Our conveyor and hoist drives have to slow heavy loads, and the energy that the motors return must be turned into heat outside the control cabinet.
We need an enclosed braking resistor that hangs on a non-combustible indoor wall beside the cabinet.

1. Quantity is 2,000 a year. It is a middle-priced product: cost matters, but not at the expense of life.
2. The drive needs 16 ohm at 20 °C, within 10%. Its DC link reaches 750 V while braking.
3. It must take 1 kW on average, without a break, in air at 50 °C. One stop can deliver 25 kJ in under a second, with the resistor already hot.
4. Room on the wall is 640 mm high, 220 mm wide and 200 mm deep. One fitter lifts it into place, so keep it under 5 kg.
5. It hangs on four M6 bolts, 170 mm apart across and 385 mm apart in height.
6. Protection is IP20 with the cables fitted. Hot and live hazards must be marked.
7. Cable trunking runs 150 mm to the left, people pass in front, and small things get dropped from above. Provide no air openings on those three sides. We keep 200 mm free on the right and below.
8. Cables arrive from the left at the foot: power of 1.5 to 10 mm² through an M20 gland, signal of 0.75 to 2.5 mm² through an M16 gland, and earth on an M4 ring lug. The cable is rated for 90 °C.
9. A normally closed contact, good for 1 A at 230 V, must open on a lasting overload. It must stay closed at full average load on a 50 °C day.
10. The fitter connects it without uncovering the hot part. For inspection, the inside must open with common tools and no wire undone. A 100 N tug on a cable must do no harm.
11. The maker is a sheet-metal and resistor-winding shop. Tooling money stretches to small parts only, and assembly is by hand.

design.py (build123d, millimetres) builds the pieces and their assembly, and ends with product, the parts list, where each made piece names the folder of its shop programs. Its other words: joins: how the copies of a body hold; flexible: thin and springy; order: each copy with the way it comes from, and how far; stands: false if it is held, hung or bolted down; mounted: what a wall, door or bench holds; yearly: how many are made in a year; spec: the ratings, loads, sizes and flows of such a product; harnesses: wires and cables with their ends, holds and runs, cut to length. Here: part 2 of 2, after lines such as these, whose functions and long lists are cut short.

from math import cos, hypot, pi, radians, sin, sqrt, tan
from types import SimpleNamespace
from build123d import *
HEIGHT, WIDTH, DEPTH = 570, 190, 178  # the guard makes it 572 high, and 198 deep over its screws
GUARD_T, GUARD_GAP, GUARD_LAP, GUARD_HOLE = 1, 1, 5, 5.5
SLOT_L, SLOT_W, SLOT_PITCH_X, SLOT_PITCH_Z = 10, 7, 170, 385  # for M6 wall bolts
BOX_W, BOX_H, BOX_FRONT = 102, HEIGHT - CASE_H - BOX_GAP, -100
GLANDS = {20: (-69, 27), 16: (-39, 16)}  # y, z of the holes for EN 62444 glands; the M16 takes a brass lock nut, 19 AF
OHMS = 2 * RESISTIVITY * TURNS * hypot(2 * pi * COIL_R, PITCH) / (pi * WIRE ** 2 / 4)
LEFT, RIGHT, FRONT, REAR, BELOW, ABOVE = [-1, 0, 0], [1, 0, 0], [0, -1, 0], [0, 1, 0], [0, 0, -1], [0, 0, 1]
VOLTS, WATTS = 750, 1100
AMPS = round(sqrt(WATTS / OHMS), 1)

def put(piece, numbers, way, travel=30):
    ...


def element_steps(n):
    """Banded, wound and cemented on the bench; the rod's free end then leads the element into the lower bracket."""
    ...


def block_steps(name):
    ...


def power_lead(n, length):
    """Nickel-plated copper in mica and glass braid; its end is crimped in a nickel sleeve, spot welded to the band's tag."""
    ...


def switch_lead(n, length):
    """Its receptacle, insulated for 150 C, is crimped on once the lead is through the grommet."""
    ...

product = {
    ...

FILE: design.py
    "order": [
        {"put": ["Back plate-1"]}, put("Cover nut", (1, 2, 3), LEFT), put("Cover nut", (4, 5, 6), RIGHT),
        {"group": "lower bracket", "steps": [
            {"put": ["Bracket-1"]}, put("Side nut", [1], LEFT), put("Side nut", [3], RIGHT),
            {"put": [f"Thermostat {part}-1" for part in ("cap", "body", "flange", "tabs")], "from": BELOW, "travel": 30},
            put("Thermostat screw", (1, 2), BELOW), put("Thermostat washer", (1, 2), ABOVE),
            put("Thermostat nut", (1, 2), ABOVE)]},
        {"put": ["@lower bracket"], "from": FRONT, "travel": 30}, put("Bracket rivet", (1, 2), REAR),
        *element_steps(1), *element_steps(2), put("Shelf nut", (1, 2), ABOVE),
        {"group": "upper bracket", "steps": [{"put": ["Bracket-2"]}, put("Side nut", [2], LEFT), put("Side nut", [4], RIGHT)]},
        {"put": ["@upper bracket"], "from": ABOVE, "travel": 60}, put("Bracket rivet", (3, 4), REAR),
        put("Shelf nut", (3, 4), ABOVE),  # they lock the rods to the shelf, which flexes as the case warms
        put("Rod spring", (1, 2), BELOW), put("Rod washer", (1, 2), BELOW), put("Rod nut", (1, 2), BELOW),
        put("Link", [1], FRONT),
        {"put": ["Heat shield-1"], "path": [[0, -5, 0], [0, 0, -100]]}, put("Shield rivet", (1, 2), REAR),
        {"group": "box", "steps": [
            {"put": ["Terminal box-1"]}, put("Block nut", (1, 2, 3, 4), REAR), put("Lid nut", (1, 2), FRONT),
            put("Grommet", (1, 2, 3), ABOVE), *block_steps("Power"), *block_steps("Signal"),
            put("Block washer", (1, 2, 3, 4), FRONT, 40), put("Block screw", (1, 2, 3, 4), FRONT, 50)]},
        {"put": ["@box"], "path": [[0, -5, 0], [0, 0, -100]]}, put("Box rivet", (1, 2, 3, 4), REAR),
        put("Earth screw", [1], REAR), put("Earth lock washer", [1], FRONT), put("Earth nut", [1], FRONT),
        put("Earth washer", [1], FRONT), put("Earth washer", [2], FRONT),  # the installer's lug goes between them
        put("Earth lock washer", [2], FRONT), put("Earth nut", [2], FRONT),
        {"group": "guarded cover", "steps": [
            {"put": ["Cover-1"]}, put("Guard nut", (1, 2, 3, 4), FRONT), put("Guard spacer", (1, 2, 3, 4), FRONT),
            put("Guard", [1], FRONT, 40), put("Guard screw", (1, 2, 3, 4), FRONT, 40),
            put("Warning sign", [1], FRONT), put("Sign rivet", [1], FRONT)]},
        {"put": ["@guarded cover"], "from": FRONT, "travel": DEPTH},
        put("Side bolt", (1, 2), LEFT), put("Side bolt", (3, 4), RIGHT),
        put("Cover washer", (1, 2, 3), LEFT), put("Cover screw", (1, 2, 3), LEFT),
        put("Cover washer", (4, 5, 6), RIGHT), put("Cover screw", (4, 5, 6), RIGHT),
        put("Lid", [1], FRONT, 90), put("Lid screw", (1, 2), FRONT), put("Shock label", [1], FRONT),
    ],
    "harnesses": [power_lead(1, 90), power_lead(2, 68), switch_lead(1, 130), switch_lead(2, 135)],
    "stands": False,
    "mounted": ["Back plate-1"],
    "spec": {
        "size": [WIDTH, 198, HEIGHT + GUARD_GAP + GUARD_T], "grams": 4750, "ip": 20, "cooling": "AN",  # IP20 once the installer fits glands
        "ohms": round(OHMS, 1), "volts": VOLTS, "amps": AMPS, "watts": WATTS, "watts_lost": WATTS,  # peak volts, rms amps
        "hz": 0, "ka": round(VOLTS / OHMS / 1000, 3), "bil_kv": 8,  # ka is the pulse it passes; it breaks none
        "hot": {"Winding-1": 500, "Winding-2": 500},
        "mates": [*[["Terminal box-1", f"gland hole M{size}", [-BOX_W / 2, *at], LEFT] for size, at in GLANDS.items()],
                  ["Back plate-1", f"holes {SLOT_PITCH_X} x {SLOT_PITCH_Z}"], ["Earth screw-1", "M4"]],
    },
}
